Open-pit mines we supply cannot find enough drivers for round-the-clock hauling. They want a driverless haul truck that carries broken rock from shovel to crusher and tips it there.

1. Payload: 300 t of rock at 1.9 t/m³ loose, with single rocks up to 10 t.
2. Empty mass: no more than 235 t, the rating of the workshop's jacks.
3. Loaded, it climbs 8% ramps with 2% rolling resistance at 9 km/h or better, as continuous duty. Empty, it reaches 55 km/h on the flat. Its parking brake holds it loaded on 12%.
4. It turns in a 40 m circle, measured over its outermost parts.
5. It fits a workshop door 12 m wide and 9 m high, and a bay 17 m long. While tipping it stays under 17 m.
6. The load is sticky: the floor must reach 40 degrees to the level, within 35 s.
7. The mines stock 53/80R63 tyres on 38.00/5.0 x 63 rims. Use these.
8. A driver must be able to take over, in an enclosed seat with roll-over protection. Anyone must be able to stop the truck from the ground or from the seat, and it must still steer until it stands.
9. People board on foot from the ground. Nothing used for boarding may hang in the way while driving.
10. Dust and mud, day and night. Diesel is on site; there is no electric supply on the ramps. At least 20 hours between refuellings, and no daily greasing by hand.
11. Volume: 30 trucks a year. Works cost: no more than 3.5 million US dollars each, with little money tied up in dies and patterns.
12. The maker is a heavy plate fabricator. It has no foundry or forge, and one heavy lathe.

# The design

**What 510 t asks of the ground**

I plan for 210 t empty, so 510 t loaded. The heap's middle lies 5.25 m behind the front axle on a wheelbase of 6.65 m, so 300 x 5.25 / 6.65 = 237 t of payload falls on the rear. With about 52% of the empty mass (an estimate), the rear axle carries 346 t and the front 164 t.

The ramp needs 510 t x 9.81 x 10% = 500 kN. On tyres of 1.89 m radius, that is 473 kN m at each of two driven wheel ends.

**Choices that fix the layout**

| Question | Chosen | Alternative | Why it loses |
|---|---|---|---|
| Rear tyres | Four, 87 t each | Two | 173 t on each stocked tyre |
| Drive | Diesel, alternator, a motor in each wheel end | Gearbox and shaft | 946 kN m at the axle is 26 kN m in a shaft at 36.6:1, and the shaft's joints would have to follow the axle as it swings and rolls |
| Front suspension | Beam axle on a nose ball, two struts | Wheels carried on sliding struts | 0.3 g of cornering puts 0.241 MN x 1.89 m = 455 kN m into a strut |
| Hoist | Two cylinders outside the rails | One in the middle | For the same push it needs a bore of about 500 mm where the axle's nose, cables and air hoses lie |
| Satellite antennas | Outrigger beside the cab | On the canopy | They would turn 56 degrees with every tip |

Both axles swing on nose balls and are held sideways by a link. The struts have spherical ends, so they carry thrust only. Stroke is 374 mm in front and 236 mm behind.

**Torque at the rear wheels**

Each 950 kW motor drives through a 36.62:1 planetary reducer. The wheel end gives 450 kN m rated and 770 kN m peak. The peak pulls 2 x 770 / 1.89 = 815 kN, enough to start on the ramp. The rating is 5% under the 473 kN m that the ramp asks.

If 75% of the engine's 2,014 kW reaches the tyres, the climb runs at 1,510 / 500 = 3.0 m/s, or 11 km/h.

The spindle is a tube of 850/650 mm. Its root carries 1.7 MN at 1.42 m: 2,414 kN m / 39.7e6 mm³ = 61 MPa standing loaded.

**A front stub that bends both ways**

The 340 mm stub has a section modulus of 3.86e6 mm³. Cornering gives 455 kN m / 3.86e6 = 118 MPa, first one way and then the other. A weld at that root would last about 2e6 x (71/236)³ = 54,000 reversals. So stub and flange are one forging with a ground root of 50 mm radius. The hubs see reversed load at every turn of the wheel, so they are castings with their wheel flanges in one. The small die and pattern budget goes here.

**Tipping sticky rock**

The floor lies at 11 degrees and turns through 56, ending at 45. Payload alone asks 2.94 MN x 2.35 m = 6.9 MN m; the body adds about 1.2 (an estimate). Two three-stage cylinders of 350 mm first bore at 18 MPa push 1.73 MN each on a 3.5 m lever, about 12 MN m before losses. I count on 11. At full tip they have used 3,362 mm of 3,390.

The body rests on ten rubber pads on the rails. Its floor is 20 mm wear plate; 30 mm would add 3.9 t to every trip.

**Steering that outlives a stop**

Two 160/100 mm cylinders at 19 MPa push and pull, 382 + 233 kN, on arms of about 1.2 m: some 730 kN m straight ahead, but only 210 at full lock. The inner wheel turns 41 degrees.

Stop buttons and the computer's watchdog hold two relays, each with its own contactor. Either contactor cuts traction, hoist and stair and applies the brakes. The steering controller has its own battery and supply rail, and accumulators give it oil.

**Materials and processes at 30 a year**

| Pieces | Material | Process | What it asks of the shape |
|---|---|---|---|
| Rails, collar, axles | S355 | Plate cut, rolled, welded | Flat webs; bulkheads behind lugs |
| Body skins | Wear steel 450 HB | Laser-cut; corners rolled | Flat sheets, one corner radius |
| Front stubs | 42CrMo4 | Forged, hardened, ground | 5 degrees of draft on the flange |
| Front hubs | GJS-600 | Sand-cast round a core | Flange at the parting |
| Rear hubs | GJS-600 | Full-mould cast | Turned roots |
| Pivot pins | 42CrMo4 | Turned, hardened, ground | Grease drillings |
| Pivot bushes | Phosphor bronze | Turned, ground | Grooves and flutes |
| Railings | S355 tube | Bent or coped | One bend radius, 100 mm |

Cut plate needs no dies, which serves the cost aim. Forgings and castings come from outside; only stubs, hubs, pins and similar round pieces need turning. The rear spindles are made from tube bought turned, then welded and ground. That spares the heavy lathe, but the weldments must first be straightened to within about 0.5 mm a side.

Bought: engine, alternator, motors, reducers, brakes, struts, cylinders, bearings, wheels, sensors and drive cabinet.

**Lines across moving joints**

Motor cables and brake hoses run between the rails and cross to the rear axle in free loops, through a rubber cover in its nose cone. Each motor has a 300 mm air hose. One pump greases 32 injectors, one for each bearing or bush in the pivots.

**Boarding and seeing**

A folding flight leads to a fixed stair. A hydraulic actuator lifts the flight, and the truck drives off only with it stowed. The cab stands on 18 M30 bolts over the frame's collar. Radars and lidars look out from bumper, deck and tail.

**Build and service order**

Weld the frame; hang the axles; slide in the engine from the front and lower in the alternator; add radiator, deck with cab, stairs, hoists and tanks; then the body; wheels last. A spindle comes out with its motor and brakes, once wheels, reducer, hub, cables, hoses and 60 M30 bolts are off. Two slings pin the raised body to the rear axle; their pull is still to be tested.

**Check against the brief**

1. Payload 300 t: the hoist lifts it; frame and tyres under it are to be tested. Volume needs 300 / 1.9 = 158 m³; the body holds about 180, an estimate to be tested. Impact of 10 t rocks: to be tested.
2. Mass: 210 t estimated; to be weighed.
3. Ramp speed: about 11 km/h by power. Continuous duty: missed, 450 kN m against 473, so a long ramp eats into the motors' heat reserve. A 41:1 reducer must go in: 450 x 41 / 36.62 = 504 kN m, against 496 with the truck at its full 235 t, and still 61 km/h, with motors and brakes both held to 770 kN m. Flat: 95 rpm on 1.89 m is 68 km/h, less tyre squash, and 55 km/h at 235 t and 2% takes 46 kN x 15.3 m/s = 700 kW of the 1,510; met. Parking: 2 x 21 kN m x 36.62 / 1.89 m = 814 kN, or 16% against 12%; met.
4. Turning: the canopy's side deflector sweeps about 18.2 m from the centre, so 36.4 m of the 40 allowed; met.
5. Width 10.1 m over the antennas (limit 12), height 7.9 m (9), length 15.0 m (17), tipped 15.2 m (17); met.
6. To reach 45 degrees the two hoists take 458 L, at 1,018 L/min 27 s before losses, against 35 s: met with a load that slides as the body rises. If all of it sticks, the hoists' last and thinnest stage has little to spare: to be tested.
7. Stocked wheels: used. The tyre maker must confirm 87 t.
8. One stop button at the bumper's left end, one in the cab, and a separate steering supply: met in layout, except from the ground: missed. From the right one must cross ahead of the truck to stop it, and nobody can safely reach a button on a moving one. The right end needs a button too, and people on foot a radio stop that drops the same two relays. The seat has a steering wheel, but no pedals for speed and brakes are laid out yet, so a driver can't fully take over: missed. It needs both, with controls for direction, parking brake and tipping. All must work without the computer, so a key at the seat must bridge its watchdog, but no stop button. Roll-over strength and the stop itself: to be tested.
9. The boarding flight folds away, but a fixed step under the bumper, below the right-hand ladder, hangs to 680 mm above the ground: missed. It must fold up clear of the bumper's underside and, like the flight, hold the truck while down. Someone on the ladder must be able to drop it by hand, as the flight stays up after a stop.
10. Fuel: 5,400 L at about 200 L/h (40% load) is 27 h, to be tested. Greasing is automatic: met. Dust, mud and night work: to be tested.
11. Cost: not costed; bought units, plate and hours must be added up against the 3.5 million dollars before release. Cut plate, bought units and few dies serve it.
12. Maker's limits: no foundry or forge is needed if forgings, castings, hobbing and heavy grinding are bought in. That one heavy lathe can turn 60 stubs and 120 hubs a year isn't shown: its hours must be worked out, and turning bought in if they don't suffice.

Still open, each with what it needs:
- Steering a loaded, standing truck at full lock may stall; it should roll. The computer must be set to steer that far only on the move, and the cab needs a notice that says so.
- A rear tyre can rub the body if the axle rolls past 5 degrees with its buffer crushed. A rubbed tyre can burst: the body must sit higher, so that the stops on the rails end the roll first; the workshop door leaves 1.1 m for it.
- Rubber flaps brush the front tyres at full lock and bump. They must be moved or cut back until they clear.
- The tow hook is for the empty truck, not for recovery. People will recover with it anyway, so hook and bumper must be sized for the loaded truck's pull.
- The body's cross members beside the hoists' upper lugs are estimated close to their fatigue limit at each lift. They need thicker walls, sized for the truck's life, at some cost in mass.
- Under hard braking, the toes of the front beam's strut lugs are estimated slightly over yield. The lugs must grow until they stay below it with a margin.
- Fatigue life is worked out only for front stubs and rear spindles. Hubs, steering, axles, frame, body and hoist lugs must follow.

The model that follows has none of these changes yet; I won't release it until all are in.

design.py (build123d, millimetres) builds the pieces and their assembly, and ends with product, the parts list, where each made piece names the folder of its shop programs. Part 1 of 8:

FILE: design.py
"""Driverless diesel-electric haul truck, 300 t payload, at full size.

x runs to the truck's left, y to its rear, z up; the origin is on the ground under the front axle.
Outlines are given for the left side. A plate is drawn flat about its middle plane, a bar along z.
"""

from contextlib import contextmanager
from math import asin, atan2, copysign, cos, degrees, dist, hypot, radians, sin, sqrt, tan

from build123d import *


# ---------------------------------------------------------------- wheels
TYRE_R, TYRE_W, TREAD_LUGS, TREAD_DEPTH = 1890, 1350, 36, 105
RIM_SEAT_R, RIM_FLANGE_R, RIM_BORE_R, RIM_W, RIM_OVER, RIM_DISC_T = 800, 927, 770, 965, 1120, 40  # rim 38.00/5.0 x 63
HUB_Z, WHEELBASE, FRONT_X, INNER_X, OUTER_X = TYRE_R, 6650, 3628, 2300, 3920
WHEEL_BOLTS, WHEEL_FLANGE_T, RIM_PILOT_L, PILOT_PLAY = 48, 70, 25, 0.3
FRONT_ROOT_R, REAR_ROOT_R, RIM_ROOT_R = 40, 25, 5  # roots of the hubs' wheel flanges; the last lies in the outer rim's bore
SHOULDER_L, SHOULDER_RUN = 40, 100  # a bearing's shoulder in its hub, and the taper behind it
FIT_UP = 0.3  # rings and holes are cut to the measured tube that they are welded to; the welds' root gaps aren't drawn
CLEAR = {8: 9, 12: 13.5, 16: 17.5, 20: 22, 24: 26, 30: 33}  # ISO 273 clearance holes
WELD_NUT_H = 13
PITCH = {8: 1.25, 12: 1.75, 14: 1.5, 16: 2, 20: 2.5, 24: 3, 27: 2, 30: 3.5}
PLUG_D, PLUG_L = 27, 16  # screw plugs DIN 910 M27 x 2
HEX = {8: (13, 5.3), 12: (18, 7.5), 16: (24, 10), 20: (30, 12.5), 24: (36, 15), 30: (46, 18.7)}  # across flats, head height

# ---------------------------------------------------------------- pins and spherical plain bearings
# Series GEH, ISO 12240-1. size: bore, ball, outside of the ring, ring width, length over the two spacers, radius of the eye round it
BALL = {"small": (100, 140, 160, 55, 120, 125), "medium": (140, 200, 230, 80, 150, 175), "large": (200, 275, 320, 100, 280, 260)}
BALL_W, SPACER_TUBE = {"small": 85, "medium": 130, "large": 165}, {"small": (114, 7), "medium": (159, 9.5), "large": (228, 14)}
PIN_PLAY, LOOSE_PIN_PLAY, PIN_HEAD, PIN_HEAD_T, CAP_T, PIN_THREAD_DEPTH = 0.02, 0.25, 10, 20, 20, 45  # h6, but for the pins of ejectors and slings
CLAMP_GAP, SPACER_PLAY = 2, 0.02  # a ball's pin ends short, so that its cap draws the fork onto spacers and ball; spacers are ground to their fork
KEEPER_OUT, KEEPER_R = 50, 32  # the screw that locks a cap, and so its pin, to the lug stands so far outside the bore
GREASE_WAY_D, GREASE_PORT_D, INJECTOR, INJECTOR_THREAD = 10, 6, (24, 55), (14, 10)  # ports M14 x 1.5, ISO 9974
LUG_T, HEAVY_LUG_T, NOSE_LUG_T, LIGHT_LUG_T, LUG_R, HEAVY_LUG_R, LUG_H, LUG_BASE = 60, 70, 100, 50, 150, 210, 230, 420
END_PLAY = 0.5  # at each side of what stands in a fork, which is welded over a gauge
LUG_OFF = (BALL["medium"][4] + LUG_T) / 2 + END_PLAY
NOSE_LUG_OFF = (BALL["large"][4] + NOSE_LUG_T) / 2 + END_PLAY
ANCHOR_LUG_OFF = (BALL["small"][4] + LIGHT_LUG_T) / 2 + END_PLAY
PRESS, BALL_PRESS = 0.09, 0.06  # bores are ground so much under the measured bush or bearing cup, and ball ring
BOSS = (340, 50)  # kingpin and body hinge bosses
BUSH_D, BUSH_L, BUSH_FLANGE_D, BUSH_FLANGE_T = 240, 150, 280, 9.5
BUSH_BORE = BALL["large"][0] + 0.2  # the pin is h6 for its lugs' sake, so the running clearance is in the bush
GROOVE_AT, GROOVE_W, GROOVE_DEPTH, GROOVE_END_R, FLUTE_D, FLUTES = 45, 6, 1.5, 130, 12, 6

# ---------------------------------------------------------------- dump body, drawn along its floor (u) and square to it (w)
FLOOR_SLOPE, FLOOR_FRONT = 11, (2750, 3620)
FLOOR_T, CORNER_T, SIDE_T, WALL_T, ROOF_T, FASCIA_T = 20, 15, 10, 12, 6, 10  # nearest stock plate
SIDE_X, CORNER_R, FLOOR_L, TAIL_U, TAIL_X = 4250, 1000, 6880, 7850, 2200
SIDE_TOP_Z, SIDE_TOP_U, RISER = 6750, 5100, (900, 3500)
RISER_RAIL, RISER_RAIL_W, RISER_RAIL_SLOPE = (150, 150, 12), 3440, 30  # its axis meets the front wall behind the canopy's edge rib
BOLSTER, BOLSTER_TOP_W, TOP_RAIL = (200, 250, 20), 1300, (250, 150, 10)
BOLSTER_PITCH = 880
BOLSTERS_U = [135] + [760 + BOLSTER_PITCH * k for k in range(7)]
SILL, TAIL_BOLSTERS = (400, 400, 20), {"Tail bolster": (FLOOR_L, 3100), "Lip bolster": (TAIL_U - BOLSTER[1] / 2, TAIL_X)}  # where each lies and ends
SILL_BOTTOM_T = 45  # a sill is a box of two webs under the floor and a heavy bottom, which rests on the pads
HAUNCH_X, HAUNCH_TOE, HAUNCH_WEB_T = (1400, 2850), 140, 15
HINGE_U, HINGE_W, HINGE_LUG_R, HINGE_SHIM_T, HOIST_U, HOIST_W = 4800, -700, 230, 12, 1200, -300
PAD_T, PAD_PLATE_T, PADS_U = 50, 10, [u - BOLSTER_PITCH / 2 for u in BOLSTERS_U[1:6]]
TIP_ANGLE = FLOOR_SLOPE + 45
PAYLOAD_U = 2550  # under the middle of the heap, which lies against the front wall
WING_U, WING_X, WING_T = (1500, 5350), 4900, 12
CANOPY_R, CANOPY_Z, CANOPY_FRONT, CANOPY_SIDE, CANOPY_REAR = 22500, 7530, (3530, -3380), (4533, -2866), 2120
FASCIA_LOW, FASCIA_HIGH = (7335, 7058, 6880), (7888, 7582, 7400)  # middle, front corner, side
RIB, CROSS_RIB, RIB_ANGLES, CROSS_RIBS_Y = (200, 200, 8), (100, 250, 6), (3.35, 7.35, 11.35), (-2550, -1500, -350, 900)
WALL_RIB, WALL_RIB_W, WALL_RAIL_W = (200, 200, 16), (-100, 3500), 1700
GUSSET_T, GUSSET_Y, GUSSET_W, GUSSET_LAP = 15, 350, 2600, 100
WALL_PAD, RIB_PAD = (130, WALL_RIB_W[1] - GUSSET_W + GUSSET_LAP, 20), (160, 1750, 12)
DEFLECTOR, DEFLECTOR_Z, DEFLECTOR_H, DEFLECTOR_STAYS_Y = [(4893, -2670), (4780, 2100)], 6900, 170, (-1400, 100, 1600)
FLAP_W, FLAP_H, FLAP_T, FLAP_HOLES = 750, 1000, 12, [(-280, 0), (0, 0), (280, 0)]
EJECTOR_U, EJECTOR_W, EJECTOR_L, EJECTOR_T, EJECTOR_PIN, EJECTOR_LUG_T = BOLSTERS_U[6], -350, 1450, 30, 60, 25
EJECTOR_FORK, EJECTOR_EYE, EJECTOR_MOUTH = 64, 64, 84  # gap between the lugs; the eye's bore, and its countersinks
EJECTOR_LUG_R, EJECTOR_LUG_OFF = 70, (EJECTOR_FORK + EJECTOR_LUG_T) / 2
SLING_U, SLING_W, SLING_L, SLING_D = 6300, EJECTOR_W + BOLSTER[0] - SILL[1], 1350, 28


def on_floor(u, w):
    """(y, z) of a point of the lowered body."""
    a = radians(FLOOR_SLOPE)
    return FLOOR_FRONT[0] + u * cos(a) - w * sin(a), FLOOR_FRONT[1] + u * sin(a) + w * cos(a)


def height_w(u, z):
    """w at which the lowered body reaches the height z."""
    return (z - on_floor(u, 0)[1]) / cos(radians(FLOOR_SLOPE))


# ---------------------------------------------------------------- frame
RAIL_IN, RAIL_W, WEB_T, FLANGE_T, FLANGE_R = 1000, 305, 25, 40, 120
RAIL_X, RAIL_OUT = RAIL_IN + RAIL_W / 2, RAIL_IN + RAIL_W
BUMPER_Z, BUMPER_T, BUMPER_BACK_T, BUMPER_R = (1470, 1800), 20, 30, 60
BUMPER_WAY_X, HOOK_AT, HOOK_T = 1600, (-1360, -3650), 60
BUMPER_FACE = [(1580, -3790), (2630, -3700), (2630, -2950)]
RAIL_FRONT, RAIL_TOP_Z, RAIL_ARCH_Z, RAIL_TAIL_Z = BUMPER_FACE[2][1] + BUMPER_BACK_T, 2950, 2280, 3080
SEAT_W, RAIL_END_U, RAIL_JOINT_W = -SILL[1] - PAD_T, HINGE_U + 230, -750
RAIL_RISE_U = (RAIL_TOP_Z - on_floor(0, SEAT_W)[1]) / sin(radians(FLOOR_SLOPE))
RAIL_BOTTOM = [(RAIL_FRONT, BUMPER_Z[0]), (-2500, BUMPER_Z[0]), (-900, RAIL_ARCH_Z), (900, RAIL_ARCH_Z), (2600, 1650), (3500, 1650),
               (5750, RAIL_TAIL_Z), (7450, RAIL_TAIL_Z), on_floor(RAIL_END_U, -1150), on_floor(RAIL_END_U, RAIL_JOINT_W)]
RAIL_SWEEP_R = 2500  # where the rail rises over the rear axle
RAIL_BOTTOM_RADII = [FLANGE_R] * 5 + [RAIL_SWEEP_R] + [FLANGE_R] * 2
RAIL_TOP = [on_floor(RAIL_END_U, RAIL_JOINT_W), on_floor(RAIL_END_U, SEAT_W), on_floor(RAIL_RISE_U, SEAT_W), (-1100, RAIL_TOP_Z),
            (-2600, BUMPER_Z[1]), (RAIL_FRONT, BUMPER_Z[1])]
TORQUE_TUBE, TORQUE_TUBE_AT, TORQUE_TUBE_L, LUG_RING_R = (610, 50), (3100, 2150), 3700, 420
TAIL_TUBE, TAIL_TUBE_AT, TAIL_TUBE_L = (508, 60), (7250, 3400), 2660
END_CAP_T = 8
HINGE, HINGE_BOSS_L = on_floor(HINGE_U, HINGE_W), SILL[0] - 2 * (BUSH_FLANGE_T + HINGE_SHIM_T + END_PLAY)
DECK_Z, DECK_T = 4890, 10
COLLAR_W, COLLAR_T, COLLAR_RIM_T, COLLAR_R, COLLAR_TOP_Z, HAUNCH_Z = 400, 25, 25, 350, DECK_Z - DECK_T, 4250
COLLAR_FOOT_H = 100  # the haunch stands square on the rail's outer web
COLLAR_OUTER = [(RAIL_OUT, RAIL_TOP_Z), (RAIL_OUT, RAIL_TOP_Z + COLLAR_FOOT_H), (1620, HAUNCH_Z), (2450, HAUNCH_Z), (4470, 4630)]
COLLAR_INNER = [(RAIL_IN, RAIL_TOP_Z), (RAIL_IN, 4420)]
HAUNCH_R, COLLAR_BULKHEAD_H, COLLAR_BULKHEAD_T, COLLAR_BULKHEAD_OFF = 350, 450, 50, 170
COLLAR_KNEE_R, COLLAR_KNEE_TOE = 350, 15
COLLAR_BOLTS = [(x, y) for x in (-4400, -1650, -550, 550, 1650, 4400) for y in (-100, 100)]
TANK_IN, TANK_Y, TANK_TOP_Z, TANK_T, TANK_END_T, TANK_R = 1900, (2340, 4460), 3200, 8, 12, 100
TANK_OUT, TANK_LOW_Z = {1: 3400, -1: 2460}, {1: 1450, -1: 1900}  # 5400 l for fuel on the left, 1450 l for hydraulic oil on the right
TANK_HEAD_Y, TANK_OUTLET_Y, TANK_COVER_H, TANK_BAYS, BAFFLE_WAY_D = 4050, 2620, 450, 3, 300
TANK_PORT, MANHOLE, TANK_RING_T, TANK_FLANGE_T = (340, 170, 300, 8), (480, 380, 430, 12), 20, 12  # outside, bore, bolt circle, bolts
TANK_ARM_T, TANK_SHIM_T, TANK_ARM_Z, TANK_BOLTS = 40, 8, (2350, 3000), [(x, 2420 + 170 * k) for x in (1690, 1790) for k in range(4)]
TANK_ARM_ROOTS, TANK_ARM_FLARE, TANK_ARM_TOE = ((1760, 3070), (2270, 3460)), 200, 20  # the front and the rear arm's root reach from flange to flange of the rail
HOSE_WAY, COLLAR_WAY, HOSE_WAY_D, HARNESS_WAY_D, DIP_PIPE = (1500, 2480), (1550, 4550), 160, 80, (150, 1000)
DIAPHRAGM_T, BRACKET_T, BRACKET_NOSE, AXLE_STOP, BUFFER_HOLES = 30, 20, 150, (170, 150), [(-125, 0), (125, 0)]
VALVE_AT, VALVE_PAD, VALVE_BOLTS = (1850, 2560), (760, 640, 30), [(a, b) for a in (-330, 330) for b in (-270, 270)]
BOLTING_PAD, BOLTING_HOLES = (480, 120, 35), [(-210, 0), (210, 0)]
ACCUMULATOR_AT, ACCUMULATOR_D, ACCUMULATOR_L, ACCUMULATOR_FEET, ACCUMULATOR_FOOT_T = (1240, 3900), 350, 1500, [(0, -500), (0, 500)], 25
SENSOR_PLATE_X, SENSOR_PLATE_Y, SENSOR_PLATE_Z, SENSOR_PLATE_T = 300, 8090, (2950, 3450), 10

# ---------------------------------------------------------------- suspension
FRONT_NOSE, REAR_NOSE, NOSE_EYE_L, NOSE_EYE_T, NOSE_END_T = (-2500, 1650), (3770, 1650), 300, 160, 100
NOSE_COVER, NOSE_COVER_CIRCLE, NOSE_COVER_BOLTS, NOSE_COLLAR_T = (430, 290, 20), 380, 12, (NOSE_EYE_T - BALL["large"][3]) / 2
FRONT_LUG_BASE, NOSE_GUSSET = 300, (460, 360, 30)
BEAM_W, BEAM_WEB_T, BEAM_FLANGE_T, BEAM_LOW_Z, BEAM_MID_Z, BEAM_R = 400, 30, 50, 1270, 1900, 1000
STRUT_BULKHEAD_H, STRUT_BULKHEAD_T, STRUT_BULKHEAD_OFF = 300, 50, 170
FRONT_CONE_TILT, FRONT_CONE_H, FRONT_CONE_T, FRONT_CONE_X = 5, 330, 30, (200, 800)
AXLE_R, AXLE_T, AXLE_X, AXLE_FLANGE = 850, 40, 1400, (1800, 1300, 100)
HATCH_X, HATCH_ANGLE, HATCH_R, HATCH_T, AXLE_LUG_WRAP = 360, 24, 150, 10, 40
HATCH_SLOTS, HATCH_SLOT, HATCH_SLOT_PITCH = 13, 2.3, 3.2  # degrees
REAR_CONE_X, REAR_CONE_T, REAR_CONE_H, REAR_RIB_L, DUCT_HOLE = 450, 30, 480, 500, (760, 860)
DUCT_Y, DUCT_STRAP_Y, AIR_WAY, DRAIN_D = REAR_RIB_L + 70 + DUCT_HOLE[1] / 2, DUCT_HOLE[1] / 2 + 45, (190, -190, 310, 450), 24
AIR_HOSE_D, AIR_INLET, AIR_OUTLETS = 300, ((370, 550), (-320, -10), 390), (180, (500, 810))  # a motor's inlet box; where the hoses leave the blower
PHASE_WAYS = [(195 + 50 * k, y, 42) for y in (340, 290) for k in range(3)]  # two cores a phase
DUCT_WAYS = PHASE_WAYS + [(145, 290, 27), (145, 340, 16), (105, 290, 18), (105, 340, 18)]  # and earth, signals, two brake hoses
STRUT_X, REAR_STRUT_X, REAR_STRUT_FOOT, REAR_STRUT_HEAD = 2117, 560, (7830, 1750), (7800, 3300)
STRUT_OD, STRUT_BORE, STRUT_ROD, STRUT_NECK, PISTON_L = 430, 350, 300, 250, 200
FRONT_BUMP, FRONT_DROOP, REAR_BUMP, REAR_DROOP = 274, 100, 176, 60  # strokes of 374 and 236 about the empty truck's ride height
# An axle swings about its nose (lean) and rolls (turn); the arc of its lateral link yaws it a little (tilt). These are the ranges from the
# empty truck's ride height, where a strut's droop ends the roll; at half stroke the front axle rolls 5 degrees
FRONT_SWING, REAR_SWING = {"lean": [-6.3, 2.2], "turn": [-2.6, 2.6], "tilt": [-0.7, 1]}, {"lean": [-2.3, 0.8], "turn": [-5, 5], "tilt": [-2.6, 2.6]}
LINK_AXLE_X, LINK_RISE = 650, 370
LINK_L = hypot(LINK_AXLE_X + RAIL_IN - LUG_H, LINK_RISE)
HOIST_X, HOIST_FOOT, HOIST_HEAD = 1590, (3650, 1500), on_floor(HOIST_U, HOIST_W)
HOIST_LUG_BELLY, HOIST_LUG_HOLLOW, AXLE_LUG_HOLLOW = (-380, -70, 300), (-350, 300, -150), (-60, 400, -250)  # arcs about the eye; the hollows clear the hoist and the strut
HOIST_PARTS = ("barrel", "first stage", "second stage", "rod")
HOIST_OD, HOIST_BORES, HOIST_RODS, HOIST_NECK, HOIST_BARREL_L, HOIST_STROKE = 400, (350, 290, 230), (330, 270, 190), 430, 1340, 1130

# ---------------------------------------------------------------- steering and front hubs
KINGPIN_X, KINGPIN_LEAN, KINGPIN_BOSS_L, EAR_T, EAR_R = FRONT_X - 530, 7, 520, 120, 190
EAR_S = KINGPIN_BOSS_L / 2 + BUSH_FLANGE_T + END_PLAY
ARM_EYE, INNER_LOCK, OUTER_LOCK = (-540, 1100), 41, 25.7  # a turning circle of 32 m; the cylinders' ends are the stops
ARM_ROOT_W = 680
CALIPER_BOLT_R, FRONT_CALIPER_FOOT, FRONT_CALIPER_FOOT_T = 665, [(720, 120), (610, 350), (480, 350)], 50
KNUCKLE_X, KNUCKLE_T, CALIPER_BOLTS = 3310, 120, [(CALIPER_BOLT_R * cos(radians(a)), CALIPER_BOLT_R * sin(radians(a))) for a in range(-28, 29, 8)]
STUB_D, STUB_END_X, FRONT_SLEEVE_D, FRONT_BEARING = 340, 4060, 460, (340, 520, 110)
STUB_PLAY, SPINDLE_PLAY, SEAT_RELIEF, SEAT_LEAD = 0.08, 0.1, 0.4, 5  # the standing cones slide on their seats; between the seats the shaft is relieved
STUB_ROOT_R, LEAD_IN = 50, (5, 8)  # chamfer of shafts and sleeves, across and along the axis
KNUCKLE_SIDE, KNUCKLE_CORNER_R, FORGE_DRAFT = [(220, -450), (610, -370), (725, -195), (725, 195), (610, 370), (220, 450)], 60, 5
SLEEVE_SHOULDER = (410, 5)  # the step on a front sleeve's end, which touches the bearing's cone only
FRONT_HUB_D, FRONT_HUB_X, FRONT_BEARINGS_X, FRONT_FLANGE_X = 659, (3440, 4125), (3490, 3950), 3590  # the bearings stand to both sides of the tyre's middle
FRONT_FLANGE_D, FRONT_RIM_BORE, FRONT_RIM_CIRCLE, DISC_CIRCLE, HUB_CAP_CIRCLE = 1400, 1150, 1300, 820, 600
FRONT_SHOULDER_BORE, RETAINER_D, RETAINER_T, RETAINER_CIRCLE, HUB_CAP_T, HUB_PLUG_CIRCLE = 440, 400, 35, 200, 15, 480
SHIM_T = 2  # a pack of shims that sets a hub's bearings, drawn as one
FRONT_DISC_D, FRONT_DISC_X, DISC_T, DISC_BOLTS = 1220, 3485, 30, 30
TIE_TUBE, TIE_PLUG_T, TIE_EYE_L = (160, 20), 40, 220
TIE_COVER, TIE_COVER_CIRCLE = (230, 144, 6), 204
CLEVIS_BLOCK, CLEVIS_R = [(-650, 860), (-385, 630), (-410, 950), (-540, 950)], 110  # the block clears the beam at one lock and the rods at the other
STEER_IN, STEER_OUT = 655, 550
STEER_ANCHOR, STEER_OD, STEER_BORE, STEER_ROD, STEER_NECK, STEER_BARREL_L = (180, 520), 210, 160, 100, 190, 1415


def on_kingpin(a, s):
    """(x, z) of a point a outboard of the left kingpin and s up along it."""
    k = radians(KINGPIN_LEAN)
    return KINGPIN_X + a * cos(k) - s * sin(k), HUB_Z + a * sin(k) + s * cos(k)


BEAM_S, BEAM_END, BEAM_SEAT_END = KINGPIN_BOSS_L / 2 - 10, -60, -680
BEAM_SEAT_Z = on_kingpin(BEAM_SEAT_END, BEAM_S)[1]
BEAM_BOTTOM = [(1300, BEAM_LOW_Z), on_kingpin(-1150, -BEAM_S), on_kingpin(BEAM_END, -BEAM_S)]
BEAM_TOP = [on_kingpin(BEAM_END, BEAM_S), on_kingpin(BEAM_SEAT_END, BEAM_S), (1740, BEAM_SEAT_Z), (1240, BEAM_MID_Z)]

# ---------------------------------------------------------------- rear wheel drives
SPINDLE_X, SPINDLE_D, SPINDLE_BORE, SPINDLE_FLANGE, SPINDLE_CIRCLE, SPINDLE_BOLTS = (1690, 3900), 850, 650, (1600, 190), 1480, 60
SPINDLE_GROOVES, BORE_GROOVE, SLEEVE_X, MOTOR_PILOT_D = (85, 85), 30, 1780, 420  # weld grooves in the flange and in the bore; the sleeve starts clear of the root's fillet
SPLINE_MODULE, SPLINE_TEETH, SPLINE_ANGLE, SPLINE_L, SPLINE_BACKLASH = 6, 139, 25, 100, 0.2  # involute spline between spindle and reducer
SPIGOT_BORE, SPIGOT_L, BREATHER_X, VENT_D, MOTOR_SEAL = 1220, 40, 1820, 12, (430, 7)
REAR_BEARING, REAR_BEARINGS_X, REAR_SLEEVE = (850, 1050, 130), (1950, 3670), (925, 37.5)
REAR_HUB_D, REAR_HUB_X, REAR_SHOULDER_BORE = 1167, (1860, 3920), 990
INNER_FLANGE_X, INNER_FLANGE_D, INNER_RIM_BORE, INNER_RIM_CIRCLE = 2000, 1530, 1350, 1440
OUTER_FLANGE_X, OUTER_FLANGE_D, OUTER_RIM_BORE, OUTER_RIM_CIRCLE = 3830, 1340, 1180, 1255
MOTOR_D, MOTOR_X, MOTOR_CIRCLE, ROTOR_D, SHAFT_D, SPLINE_R = 1180, (430, 1500), 1080, 680, 180, 65
REDUCTION, RING_D, RING_BORE, RING_L, RING_CIRCLE, CARRIER_CIRCLE, COVER_CIRCLE, COVER_T = 36.62, 1040, 940, 480, 1104, 740, 990, 12
CARRIER_BOLTS = [45 + 90 * k + a for k in range(4) for a in (-6, 6)]
RING_BOLTS, RING_THREAD_L, RING_PILOT_L, COVER_PLUG_CIRCLE = 60, 65, REAR_HUB_X[1] - SPINDLE_X[1], 800  # the ring's bolts, 10.9, hold 1240 kN m by friction
SUN_TUBE, SUN_TUBE_X = (273, 12.5), (1680, 3870)  # first whirling speed near 5000 rpm
REAR_DISC_D, REAR_DISCS_X, REAR_DISC_T, DISC_DRUM, ROTOR_CIRCLE, ROTOR_BOLTS = 704, (135, 295), 45, (380, 320), 250, 12
ROTOR_FACE_X, MOTOR_CALIPER_L, CALIPER_FOOT_T, MOTOR_CALIPER_BOLTS = REAR_DISCS_X[1] + REAR_DISC_T, 340, 35, [(r, b) for r in (370, 465) for b in (-175, 175)]
CALIPER_HALVES, CALIPER_RISE = (135, 130), 32  # half the width of the parking and of the service caliper; degrees over the level

# ---------------------------------------------------------------- power plant
CRANK_Z, ENGINE_Y, ALTERNATOR_END_Y, FAN_Z, FAN_D, FLYWHEEL_CIRCLE = 3150, (-2150, 900), 2350, 3400, 2080, 1060
ENGINE_FEET_Y, ALTERNATOR_FEET_Y, FOOT_T = (-900, -700), (1370, 1550), 60
MOUNT_D, MOUNT_T, MOUNT_SPIGOT_D = 150, 30, 70
SHROUD_D, SHROUD_T, SHROUD_L, FAN_GUARD_BORE, FAN_GUARD_T, FAN_GUARD_BAR = FAN_D + 80, 15, 570, 400, 6, 24
PUMP_BOLTS = [(a, b) for a in (-190, 190) for b in (-190, 190)]
RADIATOR_X, RADIATOR_Y, RADIATOR_TOP, RADIATOR_BOLTS = 1650, (-3330, -2960), 4850, [(x, -3380) for x in (-1450, -500, 500, 1450)]
STAY_FOOT, STAY_HEAD, STAY_BAR, STAY_LUG_T = (-950, 2680), (-2840, 4150), (120, 30), 45

# ---------------------------------------------------------------- radiator housing and grille
HOOD_X, HOOD_Y, HOOD_Z, HOOD_T, HOOD_R, GRILLE_X, GRILLE_Z = 1865, (-3550, -2540), 5110, 8, 20, 1740, 4955
HOOD_FOOT_T, HOOD_FOOT_BOLTS, HOOD_DECK_BOLTS = 20, [(1920, -3400), (1920, -3050)], [(1770, 4650), (1770, 4810)]
SLATS, SLAT_PITCH, SLAT_GAP, SLAT_T, MULLION_W = 12, 262, 140, 3, 170
GRILLE_STRIP_W, MULLION_COVER_H, MULLION_SCREWS = 70, 10 * SLAT_PITCH + 100, [(x, SLAT_PITCH * k) for x in (-50, 50) for k in range(-5, 6, 2)]
HEADLAMP_AT, HEADLAMP_WAY_X, HOOD_LAMP_AT, SIDE_LAMP_AT = (1500, 3600), 1795, (690, -3470), (-3080, 4400)
SMALL_FLANGE_T, WIRE_WAY, LEAD_WAY = 8, 32, 18
GROMMETS = {LEAD_WAY: (13, 8), WIRE_WAY: (23, 10), HARNESS_WAY_D: (64, 30), HOSE_WAY_D: (140, 40)}  # hole: bore, length

# ---------------------------------------------------------------- deck, cab and air intakes
DECK_EDGE, DECK_FASCIA_H, DECK_FASCIA_T, DECK_R = [(3915, HOOD_Y[1]), (4490, -2250), (4490, 1400)], 300, 10, 30
DECK_FASCIA_Z = DECK_Z - DECK_T - DECK_FASCIA_H / 2
JOIST, JOISTS_Y, CABLE_SLOT = (100, 200, 10), (-1150, 650), (-100, 1040, 2300, 450)
FENDER, FENDER_X, FENDER_NECK, FENDER_T = [(-1700, DECK_Z - DECK_T), (-1700, 3740), (-2200, 3270), (-2200, 3110)], (2500, 4040), 2890, 6
FENDER_GUSSET_T, FENDER_GUSSET_TOE, FENDER_GUSSET_SNIPE, FENDER_GUSSETS_X = 8, 30, 110, (2910, 3915)  # behind the dust box's sides
FRONT_FLAPS_X, FRONT_FLAP_Z, DECK_FLAP_X = (2880, 3640), 3160, 3400
CLEANERS_X, CLEANER_Z, CLEANER_D, CLEANER_FRONT, CLEANER_CIRCLE, CLEANER_OUTLET = (3124, 3679), 4335, 510, -2610, 380, 250
DUST_BOX_X, DUST_BOX_Y, DUST_BOX_Z, DUST_BOX_T, DUST_CUPS_X, DUST_CUP_Y = (2900, 3925), -2530, (3750, 4060), 4, (3085, 3415, 3745), -2270
MARKER_X, MARKER_SCREWS = (2850, 3945), [(x, z) for x in (2950, 3875) for z in (3800, 4010)]
CAB_X, CAB_Y, CAB_TOP, CAB_POST, CAB_T, CAB_ROOF_T, CAB_BAND_H = (2350, 3950), (-1080, 870), 6530, (200, 120, 16), 4, 12, 170
CAB_FLOOR_T, CAB_LEDGE, BEARER_T, BEARER_H, BEARER_BELLY, BEARER_ENDS_Y = 40, 70, 80, 330, 420, (-1090, 990)
CAB_FLOOR_Z, WINDOW_Z, DOOR_Y, DOOR_Z, GLASS_T = DECK_Z + CAB_FLOOR_T, (5420, 6270), (-130, 720), (4980, 6310), 8
DOOR_LAP, DOOR_GAP, DOOR_SEAL, DOOR_SWING, DOOR_HINGES_Z, LATCH_AT = 25, 7, (18, 10), 100, (5150, 6100), (DOOR_Y[1] - 80, 5280)
BEARERS_X, BEARER_BOLTS_Y = (CAB_X[0] - CAB_LEDGE, CAB_X[1] + CAB_LEDGE), (-1040, -950, -860, 760, 850, 940)
CAB_COLLAR_BOLTS = [(x, y) for x in BEARERS_X for y in (-50, 40, 130)]
CAB_BOLTS = [(x, y) for x in BEARERS_X for y in BEARER_BOLTS_Y] + CAB_COLLAR_BOLTS
HARNESS_SLOT, HARNESS_PITCH, STEERING_WAY = ((2420, 2840), (-930, -870)), 15, (3400, -760)
CABINET, CABINET_AT, GRID_BOX, GRID_BOX_AT = (2950, 950, 1210), (-825, -1225), (1450, 2000, 1200), (-3500, 0)
BLOWER, BLOWER_AT = (800, 760, 970), (-2250, 800)
BATTERY_BOX, BATTERY_BOX_AT, BUMPER_BOX, BUMPER_BOXES_AT, BOX_T, BOX_SIDE_T = (910, 1020, 305), (-3450, -1910), (860, 200, 310), [(-1035, -3670), (-165, -3670)], 4, 8
BATTERY, BATTERY_PITCH, BATTERY_POLES = (522, 240, 224), 246, [(-200, 250), (200, 250)]  # the case of a 12 V 200 Ah AGM battery
DRUM_AT, EXTINGUISHER_AT, LIDAR_X, RADARS_X, RADAR_Z = (-2170, -3480), (4130, -2150), 3800, 2205, 1700
MAST, MAST_Y, MAST_Z, MAST_FOOT_T, CAMERA_PLATE, SHELVES_Z = (100, 100, 6), -1500, (4480, 6350), 12, (4602, 4900, 5100), (5110, 5450, 5750, 6080)
SHELF_D, SHELF_WAY_X = 150, 4670
BEACON_AT, SILENCER_AT, CONTROLLER_AT, CONTROLLER = (1400, 1150), (-1600, -550), (880, -500), (260, 200, 180)
# Both satellite antennas stand on an outrigger beside the cab, outside the canopy and above its edge
OUTRIGGER_TUBE, OUTRIGGER_R, OUTRIGGER_X, OUTRIGGER_Y, OUTRIGGER_TOP, ANTENNA_BASE = (114, 6), 300, 5100, JOISTS_Y[1], 7400, 2000
OUTRIGGER_FOOT, OUTRIGGER_BOLTS = (280, 260, 20), [(a, b) for a in (-100, 100) for b in (-90, 90)]
OUTRIGGER_PATH = [(DECK_EDGE[2][0] + OUTRIGGER_FOOT[2], DECK_FASCIA_Z), (OUTRIGGER_X, DECK_FASCIA_Z), (OUTRIGGER_X, OUTRIGGER_TOP)]
RELAY_BOX, RELAY_BOX_AT, RELAY_T, BOARD, BOARD_HOLES = (170, 110, 50), (2630, -360), 2, (110, 80, 1.6), [(a, b) for a in (-50, 50) for b in (-35, 35)]
BOARD_PLUGS = (44, 22)
SEAT_AT, CUSHION_H, CONSOLE_AT, COMPUTER_AT = (3400, 0), 400, STEERING_WAY, (2630, -640)  # a tall driver with a helmet fits and sees out, ISO 3411

# ---------------------------------------------------------------- stairs, ladders and railings
RAIL_TUBE, BAR_TUBE, BEND_R, GUARD_H, GUARD_BAY, SHORT_BAY = (42, 3), (34, 3), 100, 950, 900, 400
BAR_SHORT, POST_SHORT = 13, 10  # how far a coped end stops short of the axis that it meets
DECK_GUARD = [(2700, -2490), (3900, -2490), (4440, -2220), (4440, -1700)]
SIDE_GUARD_AT, REAR_GUARD_AT, WALK_GUARDS_Y, GUARD_INSET = (4440, -1350), (4260, 1345), (-4135, -3080), 50
POST_FOOT, PLUG_WELD_D, SLOT_GUARD_AT, SLOT_END_GUARD_AT = (96, 8), 14, (1550, 760), (1640, 860)
HOOD_GUARD, HOOD_POST_X = [(1790, -2750), (1790, -3380), (0, -3380)], 1300
WALK_X, STAIR_Y, STRINGER_T, WALK_T, WALK_H = -2600, (-4290, -3670), 8, 10, 260
WALK_BOLTS, LANDING_GUARD = [(-3350, 4760), (-2750, 4760)], (-2550, -1890, 1030)
STAIR_ANGLE, STAIR_TOP_X, STAIR_DEPTH, STAIR_RISES, TREAD_T, STAIR_TREAD_D = 37, -1720, 340, 15, 4, 250
STAIR_FLANGE = (4450, 50)
STAIR_POSTS_X, STAIR_RAIL_H, STAIR_POST_L = [-1760 + 915 * k for k in range(5)], 910, 1090
POST_PLATE, POST_PLATE_BOLTS, WALK_PLATES_AT = (150, 100, 8), [(-50, 0), (50, 0)], [(-2420, 4790), (-2030, 4790)]
PLATFORM_X, PLATFORM_BACK, PLATFORM_T, CHEEK_T, PLATFORM_BOLTS = (1900, 2780), -3560, 15, 20, [(x, -3610) for x in (2000, 2270, 2430)]
PLATFORM_Z, PLATFORM_LEG_X, PLATFORM_RAIL_Y = BUMPER_Z[1] + PLATFORM_T, 2130, STAIR_Y[0] - 110  # the folding flight's rail passes a hand's breadth away
CHEEK_RIB_H, CHEEK_X = 40, (2560, 2700)  # the left radar looks out under the outer cheek's rib
PLATFORM_RAIL = [(PLATFORM_LEG_X, PLATFORM_Z + POST_FOOT[1]), (PLATFORM_LEG_X, 2840), (2720, 2840), (3490, 2170), (3260, 1910), (PLATFORM_LEG_X + SHORT_BAY, 2500)]
FLIGHT_AT, FLIGHT_ANGLE, FLIGHT_DROP, FLIGHT_R, FLIGHT_TREADS, FLIGHT_TREAD_D, FLIGHT_GAP, FLIGHT_FOLD = (2900, 1660), 40, 1300, 110, 6, 200, 10, 130
FLIGHT_FIRST, FLIGHT_PITCH, FLIGHT_FOOT, FLIGHT_TAIL = 240, 339, (110, 50, 8), 220
TAIL_GUARD, TAIL_GUARD_GAP = (200, 180), 4
FLIGHT_TOP = FLIGHT_R + FLIGHT_FOOT[2]
CHEEK_H = 2 * (BUMPER_Z[1] - FLIGHT_AT[1])
FLIGHT_RAIL, FLIGHT_POST_X = [(250, FLIGHT_TOP), (250, 650), (1630, 650), (1850, 390)], 1380  # along and above the flight
ACTUATOR_D, ACTUATOR_CIRCLE, OUTPUT_D, OUTPUT_CIRCLE, STAIR_PIN_D, STAIR_PIN_CIRCLE = 150, 176, 110, 76, 50, 90
STILE, STILES_Y, RUNG_D, RUNGS, RUNG_PITCH, RUNG_Z, FOOT_PLATE_T = (150, 60, 5), (-3690, -3200), 28, 9, 316, 2040, 12
RUNG_L, STILE_X = STILES_Y[1] - STILES_Y[0] - STILE[1], WALK_X + STRINGER_T + STILE[0] / 2
LADDER_RAIL, STANDOFFS_Z = [(WALK_X + STRINGER_T, 1890), (-2770, 1890), (-2770, 5830), (-2450, 5830), (-2450, DECK_Z + POST_FOOT[1])], (2690, 3540, 4390)
STEP_Y, STEP_Z, STRAP_W, STRAP_T = -3350, (720, 1110), 120, 12
TOE_HOLE, TOE_HOLE_Z, TOE_ROOM = (300, 150), 1500, 220  # in the bumper's end, and over the top rung
LEFT_LADDER_X, LEFT_LADDER_FOOT, LEFT_LADDER_D, LEFT_LADDER_HEAD, LEFT_TREADS = (2000, 2600), -3460, 170, 120, 10
LEFT_RAIL = [(-3330, 2000), (-3600, 2065), (-2850, 5800), (-2590, 5800), (-2590, 4720)]
MIRROR_HOOP = [(4602, 5350), (4850, 5350), (4850, 6240), (4602, 6240)]


# ================================================================ ways of placing
UP, DOWN, LEFT, RIGHT, AHEAD, BEHIND = (0, 0, 1), (0, 0, -1), (1, 0, 0), (-1, 0, 0), (0, -1, 0), (0, 1, 0)
BOTH = (1, -1)
STANDING = (Align.CENTER, Align.CENTER, Align.MIN)


def axis(origin, z, x=None):
    """A place whose z points along z."""
    z = Vector(z).normalized()
    x = Vector(x or (BEHIND if abs(z.X) > 0.9 else LEFT))
    return Location(Plane(Vector(origin), x_dir=x - z * x.dot(z), z_dir=z))


def lengthwise(x):
    """For a plate drawn in (y, z)."""
    return axis((x, 0, 0), LEFT, BEHIND)


def crosswise(y):
    """For a plate drawn in (x, z)."""
    return axis((0, y, 0), AHEAD, LEFT)


def between(a, b, x):
    return axis(a, Vector(b) - Vector(a), x)


def point(place, x=0, y=0, z=0):
    return (place * Pos(x, y, z)).position


def way(place, x=0, y=0, z=1):
    return tuple(point(place, x, y, z) - place.position)


def handed(place, side, flip="y"):
    """The place on that side of the truck, for a piece that is symmetric across its own x, y or z."""
    if side > 0:
        return place
    origin, x, z = (Vector(-v.X, v.Y, v.Z) for v in (place.position, Vector(way(place, 1, 0, 0)), Vector(way(place))))
    return Location(Plane(origin, x_dir=-x if flip == "x" else x, z_dir=-z if flip == "z" else z))


def seats(place, pattern, z=0):
    """Where bolt heads bear, for a pattern of holes."""
    return [place * Pos(x, y, z) for x, y in pattern]


def on_both_sides(places):
    return [handed(place, side) for side in BOTH for place in places]


def both_faces(middle, t):
    """The two faces of something t thick, each looking outward."""
    return [middle * axis((0, 0, s * t / 2), (0, 0, s)) for s in BOTH]


def circle(d, angles, start=0):
    """Points on a bolt circle: so many, evenly spaced, or at the given angles."""
    angles = [start + 360 * k / angles for k in range(angles)] if isinstance(angles, int) else angles
    return [(d / 2 * cos(radians(a)), d / 2 * sin(radians(a))) for a in angles]


def row(start, heading, bays, bay):
    return [(start[0] + heading[0] * bay * k, start[1] + heading[1] * bay * k) for k in range(bays + 1)]


def mirrored(points):
    return [(-p[0], *p[1:]) for p in reversed(points)]


def corners(w, h):
    return [(-w / 2, -h / 2), (w / 2, -h / 2), (w / 2, h / 2), (-w / 2, h / 2)]


def span(xs, ys):
    return [(xs[0], ys[0]), (xs[1], ys[0]), (xs[1], ys[1]), (xs[0], ys[1])]


def mid(pair):
    return (pair[0] + pair[1]) / 2


def short_of(a, b, by):
    """The point that stops by short of b, coming from a."""
    return tuple(q + (p - q) * by / dist(a, b) for p, q in zip(a, b))


# ================================================================ sketches and features
def outline(nodes):
    """A sketch drawn anticlockwise round corners (x, y) and arcs (centre x, centre y, radius); a hollow arc has a negative radius."""
    nodes = [(*n, 0)[:3] for n in nodes]
    straights = []
    for (x0, y0, r0), (x1, y1, r1) in zip(nodes, nodes[1:] + nodes[:1]):
        heading = atan2(y1 - y0, x1 - x0) - asin((r1 - r0) / hypot(x1 - x0, y1 - y0))
        nx, ny = sin(heading), -cos(heading)
        straights.append(((x0 + r0 * nx, y0 + r0 * ny), (x1 + r1 * nx, y1 + r1 * ny), heading))
    with BuildSketch() as sketch:
        with BuildLine():
            for (_, _, r), (_, before, heading), (start, end, _) in zip(nodes, straights[-1:] + straights, straights):
                if r:
                    TangentArc(before, start, tangent=(cos(heading), sin(heading)))
                Line(start, end)
        make_face()
    return sketch.sketch


def turning(a, b, c):
    """By how much a line through three points turns at the middle one; to the left is positive."""
    u, v = (b[0] - a[0], b[1] - a[1]), (c[0] - b[0], c[1] - b[1])
    return atan2(u[0] * v[1] - u[1] * v[0], u[0] * v[0] + u[1] * v[1])


def beside(a, b, left, along=0):
    """A point to the left of a, looking toward b, and moved along that way."""
    ux, uy = (b[0] - a[0]) / dist(a, b), (b[1] - a[1]) / dist(a, b)
    return a[0] + ux * along - uy * left, a[1] + uy * along + ux * left


def bends(points, r, t=0):
    """The line through the points as the right-hand face of a plate t thick, bent with the inside radius r, or with one from a list at each corner."""
    nodes = [points[0]]
    for a, b, c, inside in zip(points, points[1:], points[2:], r if isinstance(r, list) else [r] * len(points)):
        turn = turning(a, b, c)
        radius = inside + t if turn > 0 else -inside
        nodes.append((*beside(b, c, radius, radius * tan(turn / 2)), radius))
    return nodes + [points[-1]]


def inner_face(points, r, t):
    """The left-hand face of that plate."""
    arcs = [(x, y, radius - t) for x, y, radius in bends(points, r, t)[1:-1]]
    return [beside(points[0], points[1], t), *arcs, beside(points[-1], points[-2], -t)]


def folded(points, t, r):
    """The section of a bent plate that lies to the left of the points."""
    back = [(*n[:2], -n[2]) if len(n) > 2 else n for n in reversed(inner_face(points, r, t))]
    return outline(bends(points, r, t) + back)

def section(size):
    """Round bar (d,), tube (d, wall) or hollow section (w, h, wall)."""
    with BuildSketch() as sketch:
        if len(size) == 3:
            w, h, wall = size
            RectangleRounded(w, h, 2 * wall)
            RectangleRounded(w - 2 * wall, h - 2 * wall, wall, mode=Mode.SUBTRACT)
        else:
            Circle(size[0] / 2)
            if len(size) == 2:
                Circle(size[0] / 2 - size[1], mode=Mode.SUBTRACT)
    return sketch.sketch


def ring(outside, inside):
    return section((outside, (outside - inside) / 2))


def plate(sketch, t, z=0, mode=Mode.ADD):
    """The sketch, t thick about the height z."""
    extrude(Pos(0, 0, z - t / 2) * sketch, t, dir=UP, mode=mode)


def bar(size, length, start=0, end=0):
    """A sawn length of stock from z = 0; a mitre moves the cut along z by its tangent times x."""
    extrude(Pos(0, 0, -size[0]) * section(size), length + 2 * size[0], dir=UP)
    split(bisect_by=Plane((0, 0, 0), z_dir=(-sin(radians(start)), 0, cos(radians(start)))), keep=Keep.TOP)
    split(bisect_by=Plane((0, 0, length), z_dir=(-sin(radians(end)), 0, cos(radians(end)))), keep=Keep.BOTTOM)


def bent(size, points, r=BEND_R):
    """Stock bent along the points."""
    a, b, c = (Vector(p) for p in points[:3])
    with BuildLine() as path:
        FilletPolyline(*points, radius=r)
    sweep(between(a, b, tuple(c - b)) * section(size), path.line)


def revolved(profile, mode=Mode.ADD, angle=360):
    """A profile of (radius, z), revolved about z."""
    revolve(Plane.XZ * outline(profile), Axis.Z, angle, mode=mode)


def holes(d, points):
    with Locations(*points):
        Hole(d / 2)


def drilled(d, depth, places, home=Location()):
    """Holes from the given places along their -z; home is where the piece stands among them."""
    with Locations(*[home.inverse() * place * Pos(0, 0, -depth) for place in places]):
        Cylinder(d / 2, depth, align=STANDING, mode=Mode.SUBTRACT)


def blind(d, depth, places, core=None, run_on=0):
    """Blind holes with the drill's point."""
    r, run = (core or d) / 2, depth + run_on
    with BuildPart() as tool:
        revolved([(0, 0), (0, -run - 0.6 * r)] + [(r, -run), (r, -depth)] * bool(run_on) + [(d / 2, -depth), (d / 2, 0)])
    with Locations(*places):
        add(tool.part, mode=Mode.SUBTRACT)


def tapped(d, depth, places):
    """Blind tapped holes, drawn at the thread's diameter, with the tap drill's run-on."""
    blind(d, depth, places, d - PITCH[d], 3 * PITCH[d])


def cope(at, along):
    """The fishmouth where a tube meets a rail or post."""
    drilled(RAIL_TUBE[0], 200, [axis(at, along) * Pos(0, 0, 100)])


def block(xs, ys, zs, r=0, mode=Mode.ADD):
    with BuildSketch() as sketch:
        with Locations((mid(xs), mid(ys))):
            RectangleRounded(xs[1] - xs[0], ys[1] - ys[0], r) if r else Rectangle(xs[1] - xs[0], ys[1] - ys[0])
    plate(sketch.sketch, zs[1] - zs[0], mid(zs), mode)


def barrel(d, length, *places, mode=Mode.ADD):
    with Locations(*places):
        Cylinder(d / 2, length, align=STANDING, mode=mode)


def keeper(d, toward=180):
    """Where a cap's locking screw stands, about its pin; toward a lug's base, unless another way is given."""
    return circle(d + 2 * KEEPER_OUT, [toward])


def saddle_lug(tube_d, reach, angle, r, bore, t, hollow=()):
    """A lug about its eye, notched to sit on a tube whose axis lies reach along -x."""
    x, y = tube_d / 2 * cos(radians(angle)) - reach, tube_d / 2 * sin(radians(angle))
    plate(outline([(x, -y), (0, 0, r), *hollow, (x, y)]), t)
    holes(tube_d, [(-reach, 0)])
    holes(bore, [(0, 0)])


def flat_lug(base, reach, r, bore, t):
    """A lug about its eye, on a flat base that lies reach along -x."""
    plate(outline([(-reach, -base / 2), (0, 0, r), (-reach, base / 2)]), t)
    holes(bore, [(0, 0)])


def pad_holes(w):
    """The two screw holes of a small unit w wide."""
    return [(-w / 2 - 15, 0), (w / 2 + 15, 0)]


def pad(w, h):
    """The flange of a small unit, which stands on z = 0."""
    block((-w / 2 - 30, w / 2 + 30), (-h / 2, h / 2), (0, SMALL_FLANGE_T), 8)
    holes(CLEAR[8], pad_holes(w))


def skid_holes(size):
    return corners(size[0] - 160, size[1] + 90)


def skids(size):
    """The two feet of a large unit, which stands on z = 0."""
    for x in (80 - size[0] / 2, size[0] / 2 - 80):
        block((x - 60, x + 60), (-size[1] / 2 - 80, size[1] / 2 + 80), (0, 20))
    holes(CLEAR[20], skid_holes(size))


# ================================================================ datums and mounting places
BODY = Pos(0, *FLOOR_FRONT) * Rot(FLOOR_SLOPE, 0, 0)
KINGPIN = Pos(KINGPIN_X, 0, HUB_Z) * Rot(0, -KINGPIN_LEAN, 0)
FRONT_HUB, REAR_HUB = axis((0, 0, HUB_Z), LEFT), axis((0, WHEELBASE, HUB_Z), LEFT)  # z runs outboard from the truck's middle
FRONT_CONE = Pos(0, *FRONT_NOSE) * Rot(-FRONT_CONE_TILT, 0, 0)
REAR_CONE_L = dist(REAR_NOSE, (WHEELBASE, HUB_Z))
REAR_CONE = Pos(0, *REAR_NOSE) * Rot(degrees(asin((HUB_Z - REAR_NOSE[1]) / REAR_CONE_L)), 0, 0)
CONE_START = NOSE_EYE_L + NOSE_END_T
REAR_CONE_SPAN = hypot(REAR_CONE_L - CONE_START, REAR_CONE_H / 2)
REAR_CONE_FLARE = degrees(asin((AXLE_R + REAR_CONE_T) / REAR_CONE_SPAN) - asin(REAR_CONE_H / 2 / REAR_CONE_SPAN))  # the skins run onto the axle box at a tangent
NOSE_EYE = axis((0, 0, 0), LEFT, AHEAD)
REAR_CONE_SKIN = Pos(0, CONE_START, REAR_CONE_H / 2) * Rot(REAR_CONE_FLARE, 0, 0) * Pos(0, 15, -REAR_CONE_T / 2)
CANOPY = Pos(0, 0, CANOPY_Z - CANOPY_R)  # the axis of the canopy's arch
FRONT_STRUT = (STRUT_X, 0, HAUNCH_Z - LUG_H), (STRUT_X, 0, BEAM_SEAT_Z + LUG_H)
REAR_STRUT = (REAR_STRUT_X, *REAR_STRUT_HEAD), (REAR_STRUT_X, *REAR_STRUT_FOOT)
HOIST = (HOIST_X, *HOIST_FOOT), (HOIST_X, *HOIST_HEAD)
FRONT_LINK_Z, REAR_LINK_Z = BEAM_MID_Z + LUG_H, HUB_Z + sqrt(AXLE_R ** 2 - (LUG_OFF - LUG_T / 2) ** 2) + LUG_H
FRONT_LINK = (LUG_H - RAIL_IN, 0, FRONT_LINK_Z + LINK_RISE), (LINK_AXLE_X, 0, FRONT_LINK_Z)
REAR_LINK = (LUG_H - RAIL_IN, WHEELBASE, REAR_LINK_Z + LINK_RISE), (LINK_AXLE_X, WHEELBASE, REAR_LINK_Z)
ARM_PIN = KINGPIN * Pos(*ARM_EYE, -EAR_S - EAR_T / 2)
CLEVIS_GAP = BALL["small"][4] + 2 * END_PLAY
ARM_STEP = (EAR_T + CLEVIS_GAP) / 2
TIE_END, STEER_END = tuple(point(ARM_PIN, z=-ARM_STEP)), tuple(point(ARM_PIN, z=ARM_STEP))
STEER = (*STEER_ANCHOR, STEER_END[2]), STEER_END
MOTOR, CRANK, FAN = REAR_HUB * Pos(0, 0, MOTOR_X[0]), Pos(0, 0, CRANK_Z), axis((0, ENGINE_Y[0] - 250, FAN_Z), AHEAD)
PUMPS, VALVE = axis((0, ALTERNATOR_END_Y, CRANK_Z), BEHIND), lengthwise(RAIL_OUT + VALVE_PAD[2]) * Pos(*VALVE_AT)
SPINDLE, BREATHER = REAR_HUB * Pos(0, 0, MOTOR_X[1]), Pos(BREATHER_X, WHEELBASE, HUB_Z + REAR_SLEEVE[0] / 2)
ACCUMULATOR = axis((ACCUMULATOR_AT[0], COLLAR_W / 2 + BOLTING_PAD[2], ACCUMULATOR_AT[1]), BEHIND, RIGHT)
RADIATOR_STAY = axis((RAIL_OUT + BOLTING_PAD[2], *STAY_FOOT), LEFT, (0, STAY_HEAD[0] - STAY_FOOT[0], STAY_HEAD[1] - STAY_FOOT[1]))
DUCT, DUCT_BOLTS = REAR_CONE * REAR_CONE_SKIN * Pos(0, DUCT_Y, REAR_CONE_T / 2), [(x, s * DUCT_STRAP_Y) for s in BOTH for x, _ in FLAP_HOLES]
TIPPED = Pos(0, *HINGE) * Rot(FLOOR_SLOPE - TIP_ANGLE, 0, 0) * Pos(0, -HINGE_U, -HINGE_W)
SLING_EYE = short_of((WHEELBASE, HUB_Z), tuple(point(TIPPED, 0, SLING_U, SLING_W))[1:], SLING_L)
WHEELS = {"Front rim": (FRONT_HUB, FRONT_X, FRONT_FLANGE_X, FRONT_RIM_BORE, FRONT_RIM_CIRCLE, FRONT_FLANGE_D),
          "Inner rim": (REAR_HUB, INNER_X, INNER_FLANGE_X, INNER_RIM_BORE, INNER_RIM_CIRCLE, INNER_FLANGE_D),
          "Outer rim": (REAR_HUB, OUTER_X, OUTER_FLANGE_X, OUTER_RIM_BORE, OUTER_RIM_CIRCLE, OUTER_FLANGE_D)}
BUMPER_TOP, DECK, CAB_FLOOR = Pos(0, 0, BUMPER_Z[1]), Pos(0, 0, DECK_Z), Pos(0, 0, CAB_FLOOR_Z)
FLIGHT_Y = STAIR_Y[0] + CHEEK_T + FLIGHT_GAP, STAIR_Y[1] - CHEEK_T - FLIGHT_GAP
STAIR_SLOPE = tan(radians(STAIR_ANGLE))


def on_edge(a, b, along, z):
    """A place on the upright face from a to b in plan, looking out to its right."""
    return axis((*beside(a, b, 0, along), z), (b[1] - a[1], a[0] - b[0], 0), (b[0] - a[0], b[1] - a[1], 0))


# small units: width between their screws, and where they stand
RADAR_W, LAMP_W, HEADLAMP_W, HOOD_LAMP_W, LIDAR_W, CAMERA_W, MIRROR_W, STOP_W, CUP_W, BOTTLE_W, DRUM_W, POLE_W = 120, 130, 330, 290, 130, 80, 560, 70, 310, 190, 370, 90
TANK_HEAD_W, CONTROLLER_W, STAIR_CONTROL_W = 260, CONTROLLER[0], 100
RADARS = [axis((0, BUMPER_FACE[0][1], RADAR_Z), AHEAD)] + on_both_sides([on_edge(*BUMPER_FACE[:2], RADARS_X - BUMPER_FACE[0][0], RADAR_Z)])
GROUND_STOP, STAIR_CONTROL = (on_edge(*BUMPER_FACE[1:], along, RADAR_Z - 60) for along in (450, 620))
STEERING_CONTROLLER = DECK * Pos(*CONTROLLER_AT)
CORNER_LAMPS = [on_edge(*DECK_EDGE[:2], along, DECK_FASCIA_Z) for along in (200, 450)]
LIDAR = axis((LIDAR_X, HOOD_Y[1], DECK_FASCIA_Z), AHEAD)
HOOD_LAMPS = on_both_sides([Pos(*HOOD_LAMP_AT, HOOD_Z)])
SIDE_LAMP, MARKER_LAMP = axis((HOOD_X, *SIDE_LAMP_AT), LEFT), axis((DUST_BOX_X[1], DUST_BOX_Y + 90, mid(DUST_BOX_Z)), LEFT, UP)
HEADLAMP = axis((HEADLAMP_AT[0], HOOD_Y[0], HEADLAMP_AT[1]), AHEAD)
TAIL_LAMP = BODY * axis((RAIL_X, RAIL_END_U, -900), BEHIND)
BODY_PADS = [BODY * Pos(RAIL_X, u, SEAT_W) for u in PADS_U]
PAD_HOLES = [(0, -285), (0, 285)]
BODY_SWITCH, BODY_SWITCH_H = BODY * Pos(RAIL_X, BOLSTERS_U[2], SEAT_W), 12
AXLE_BUFFER = axis((RAIL_X, WHEELBASE, RAIL_TAIL_Z - AXLE_STOP[0]), DOWN)
REAR_UNITS = {name: (axis((x, SENSOR_PLATE_Y, z), BEHIND, RIGHT), w) for name, x, z, w in
              (("Lidar", 50, 3050, LIDAR_W), ("Radar", -130, 3230, RADAR_W), ("Reversing alarm", 130, 3230, LAMP_W), ("Camera", -50, 3380, CAMERA_W))}
DUST_CUPS = [axis((x, DUST_CUP_Y, DUST_BOX_Z[0]), DOWN, BEHIND) for x in DUST_CUPS_X]
CLEANERS = [axis((x, FENDER[0][0], CLEANER_Z), AHEAD) for x in CLEANERS_X]
FRONT_FLAPS = [axis((x, FENDER[2][0], FRONT_FLAP_Z), AHEAD) for x in FRONT_FLAPS_X]
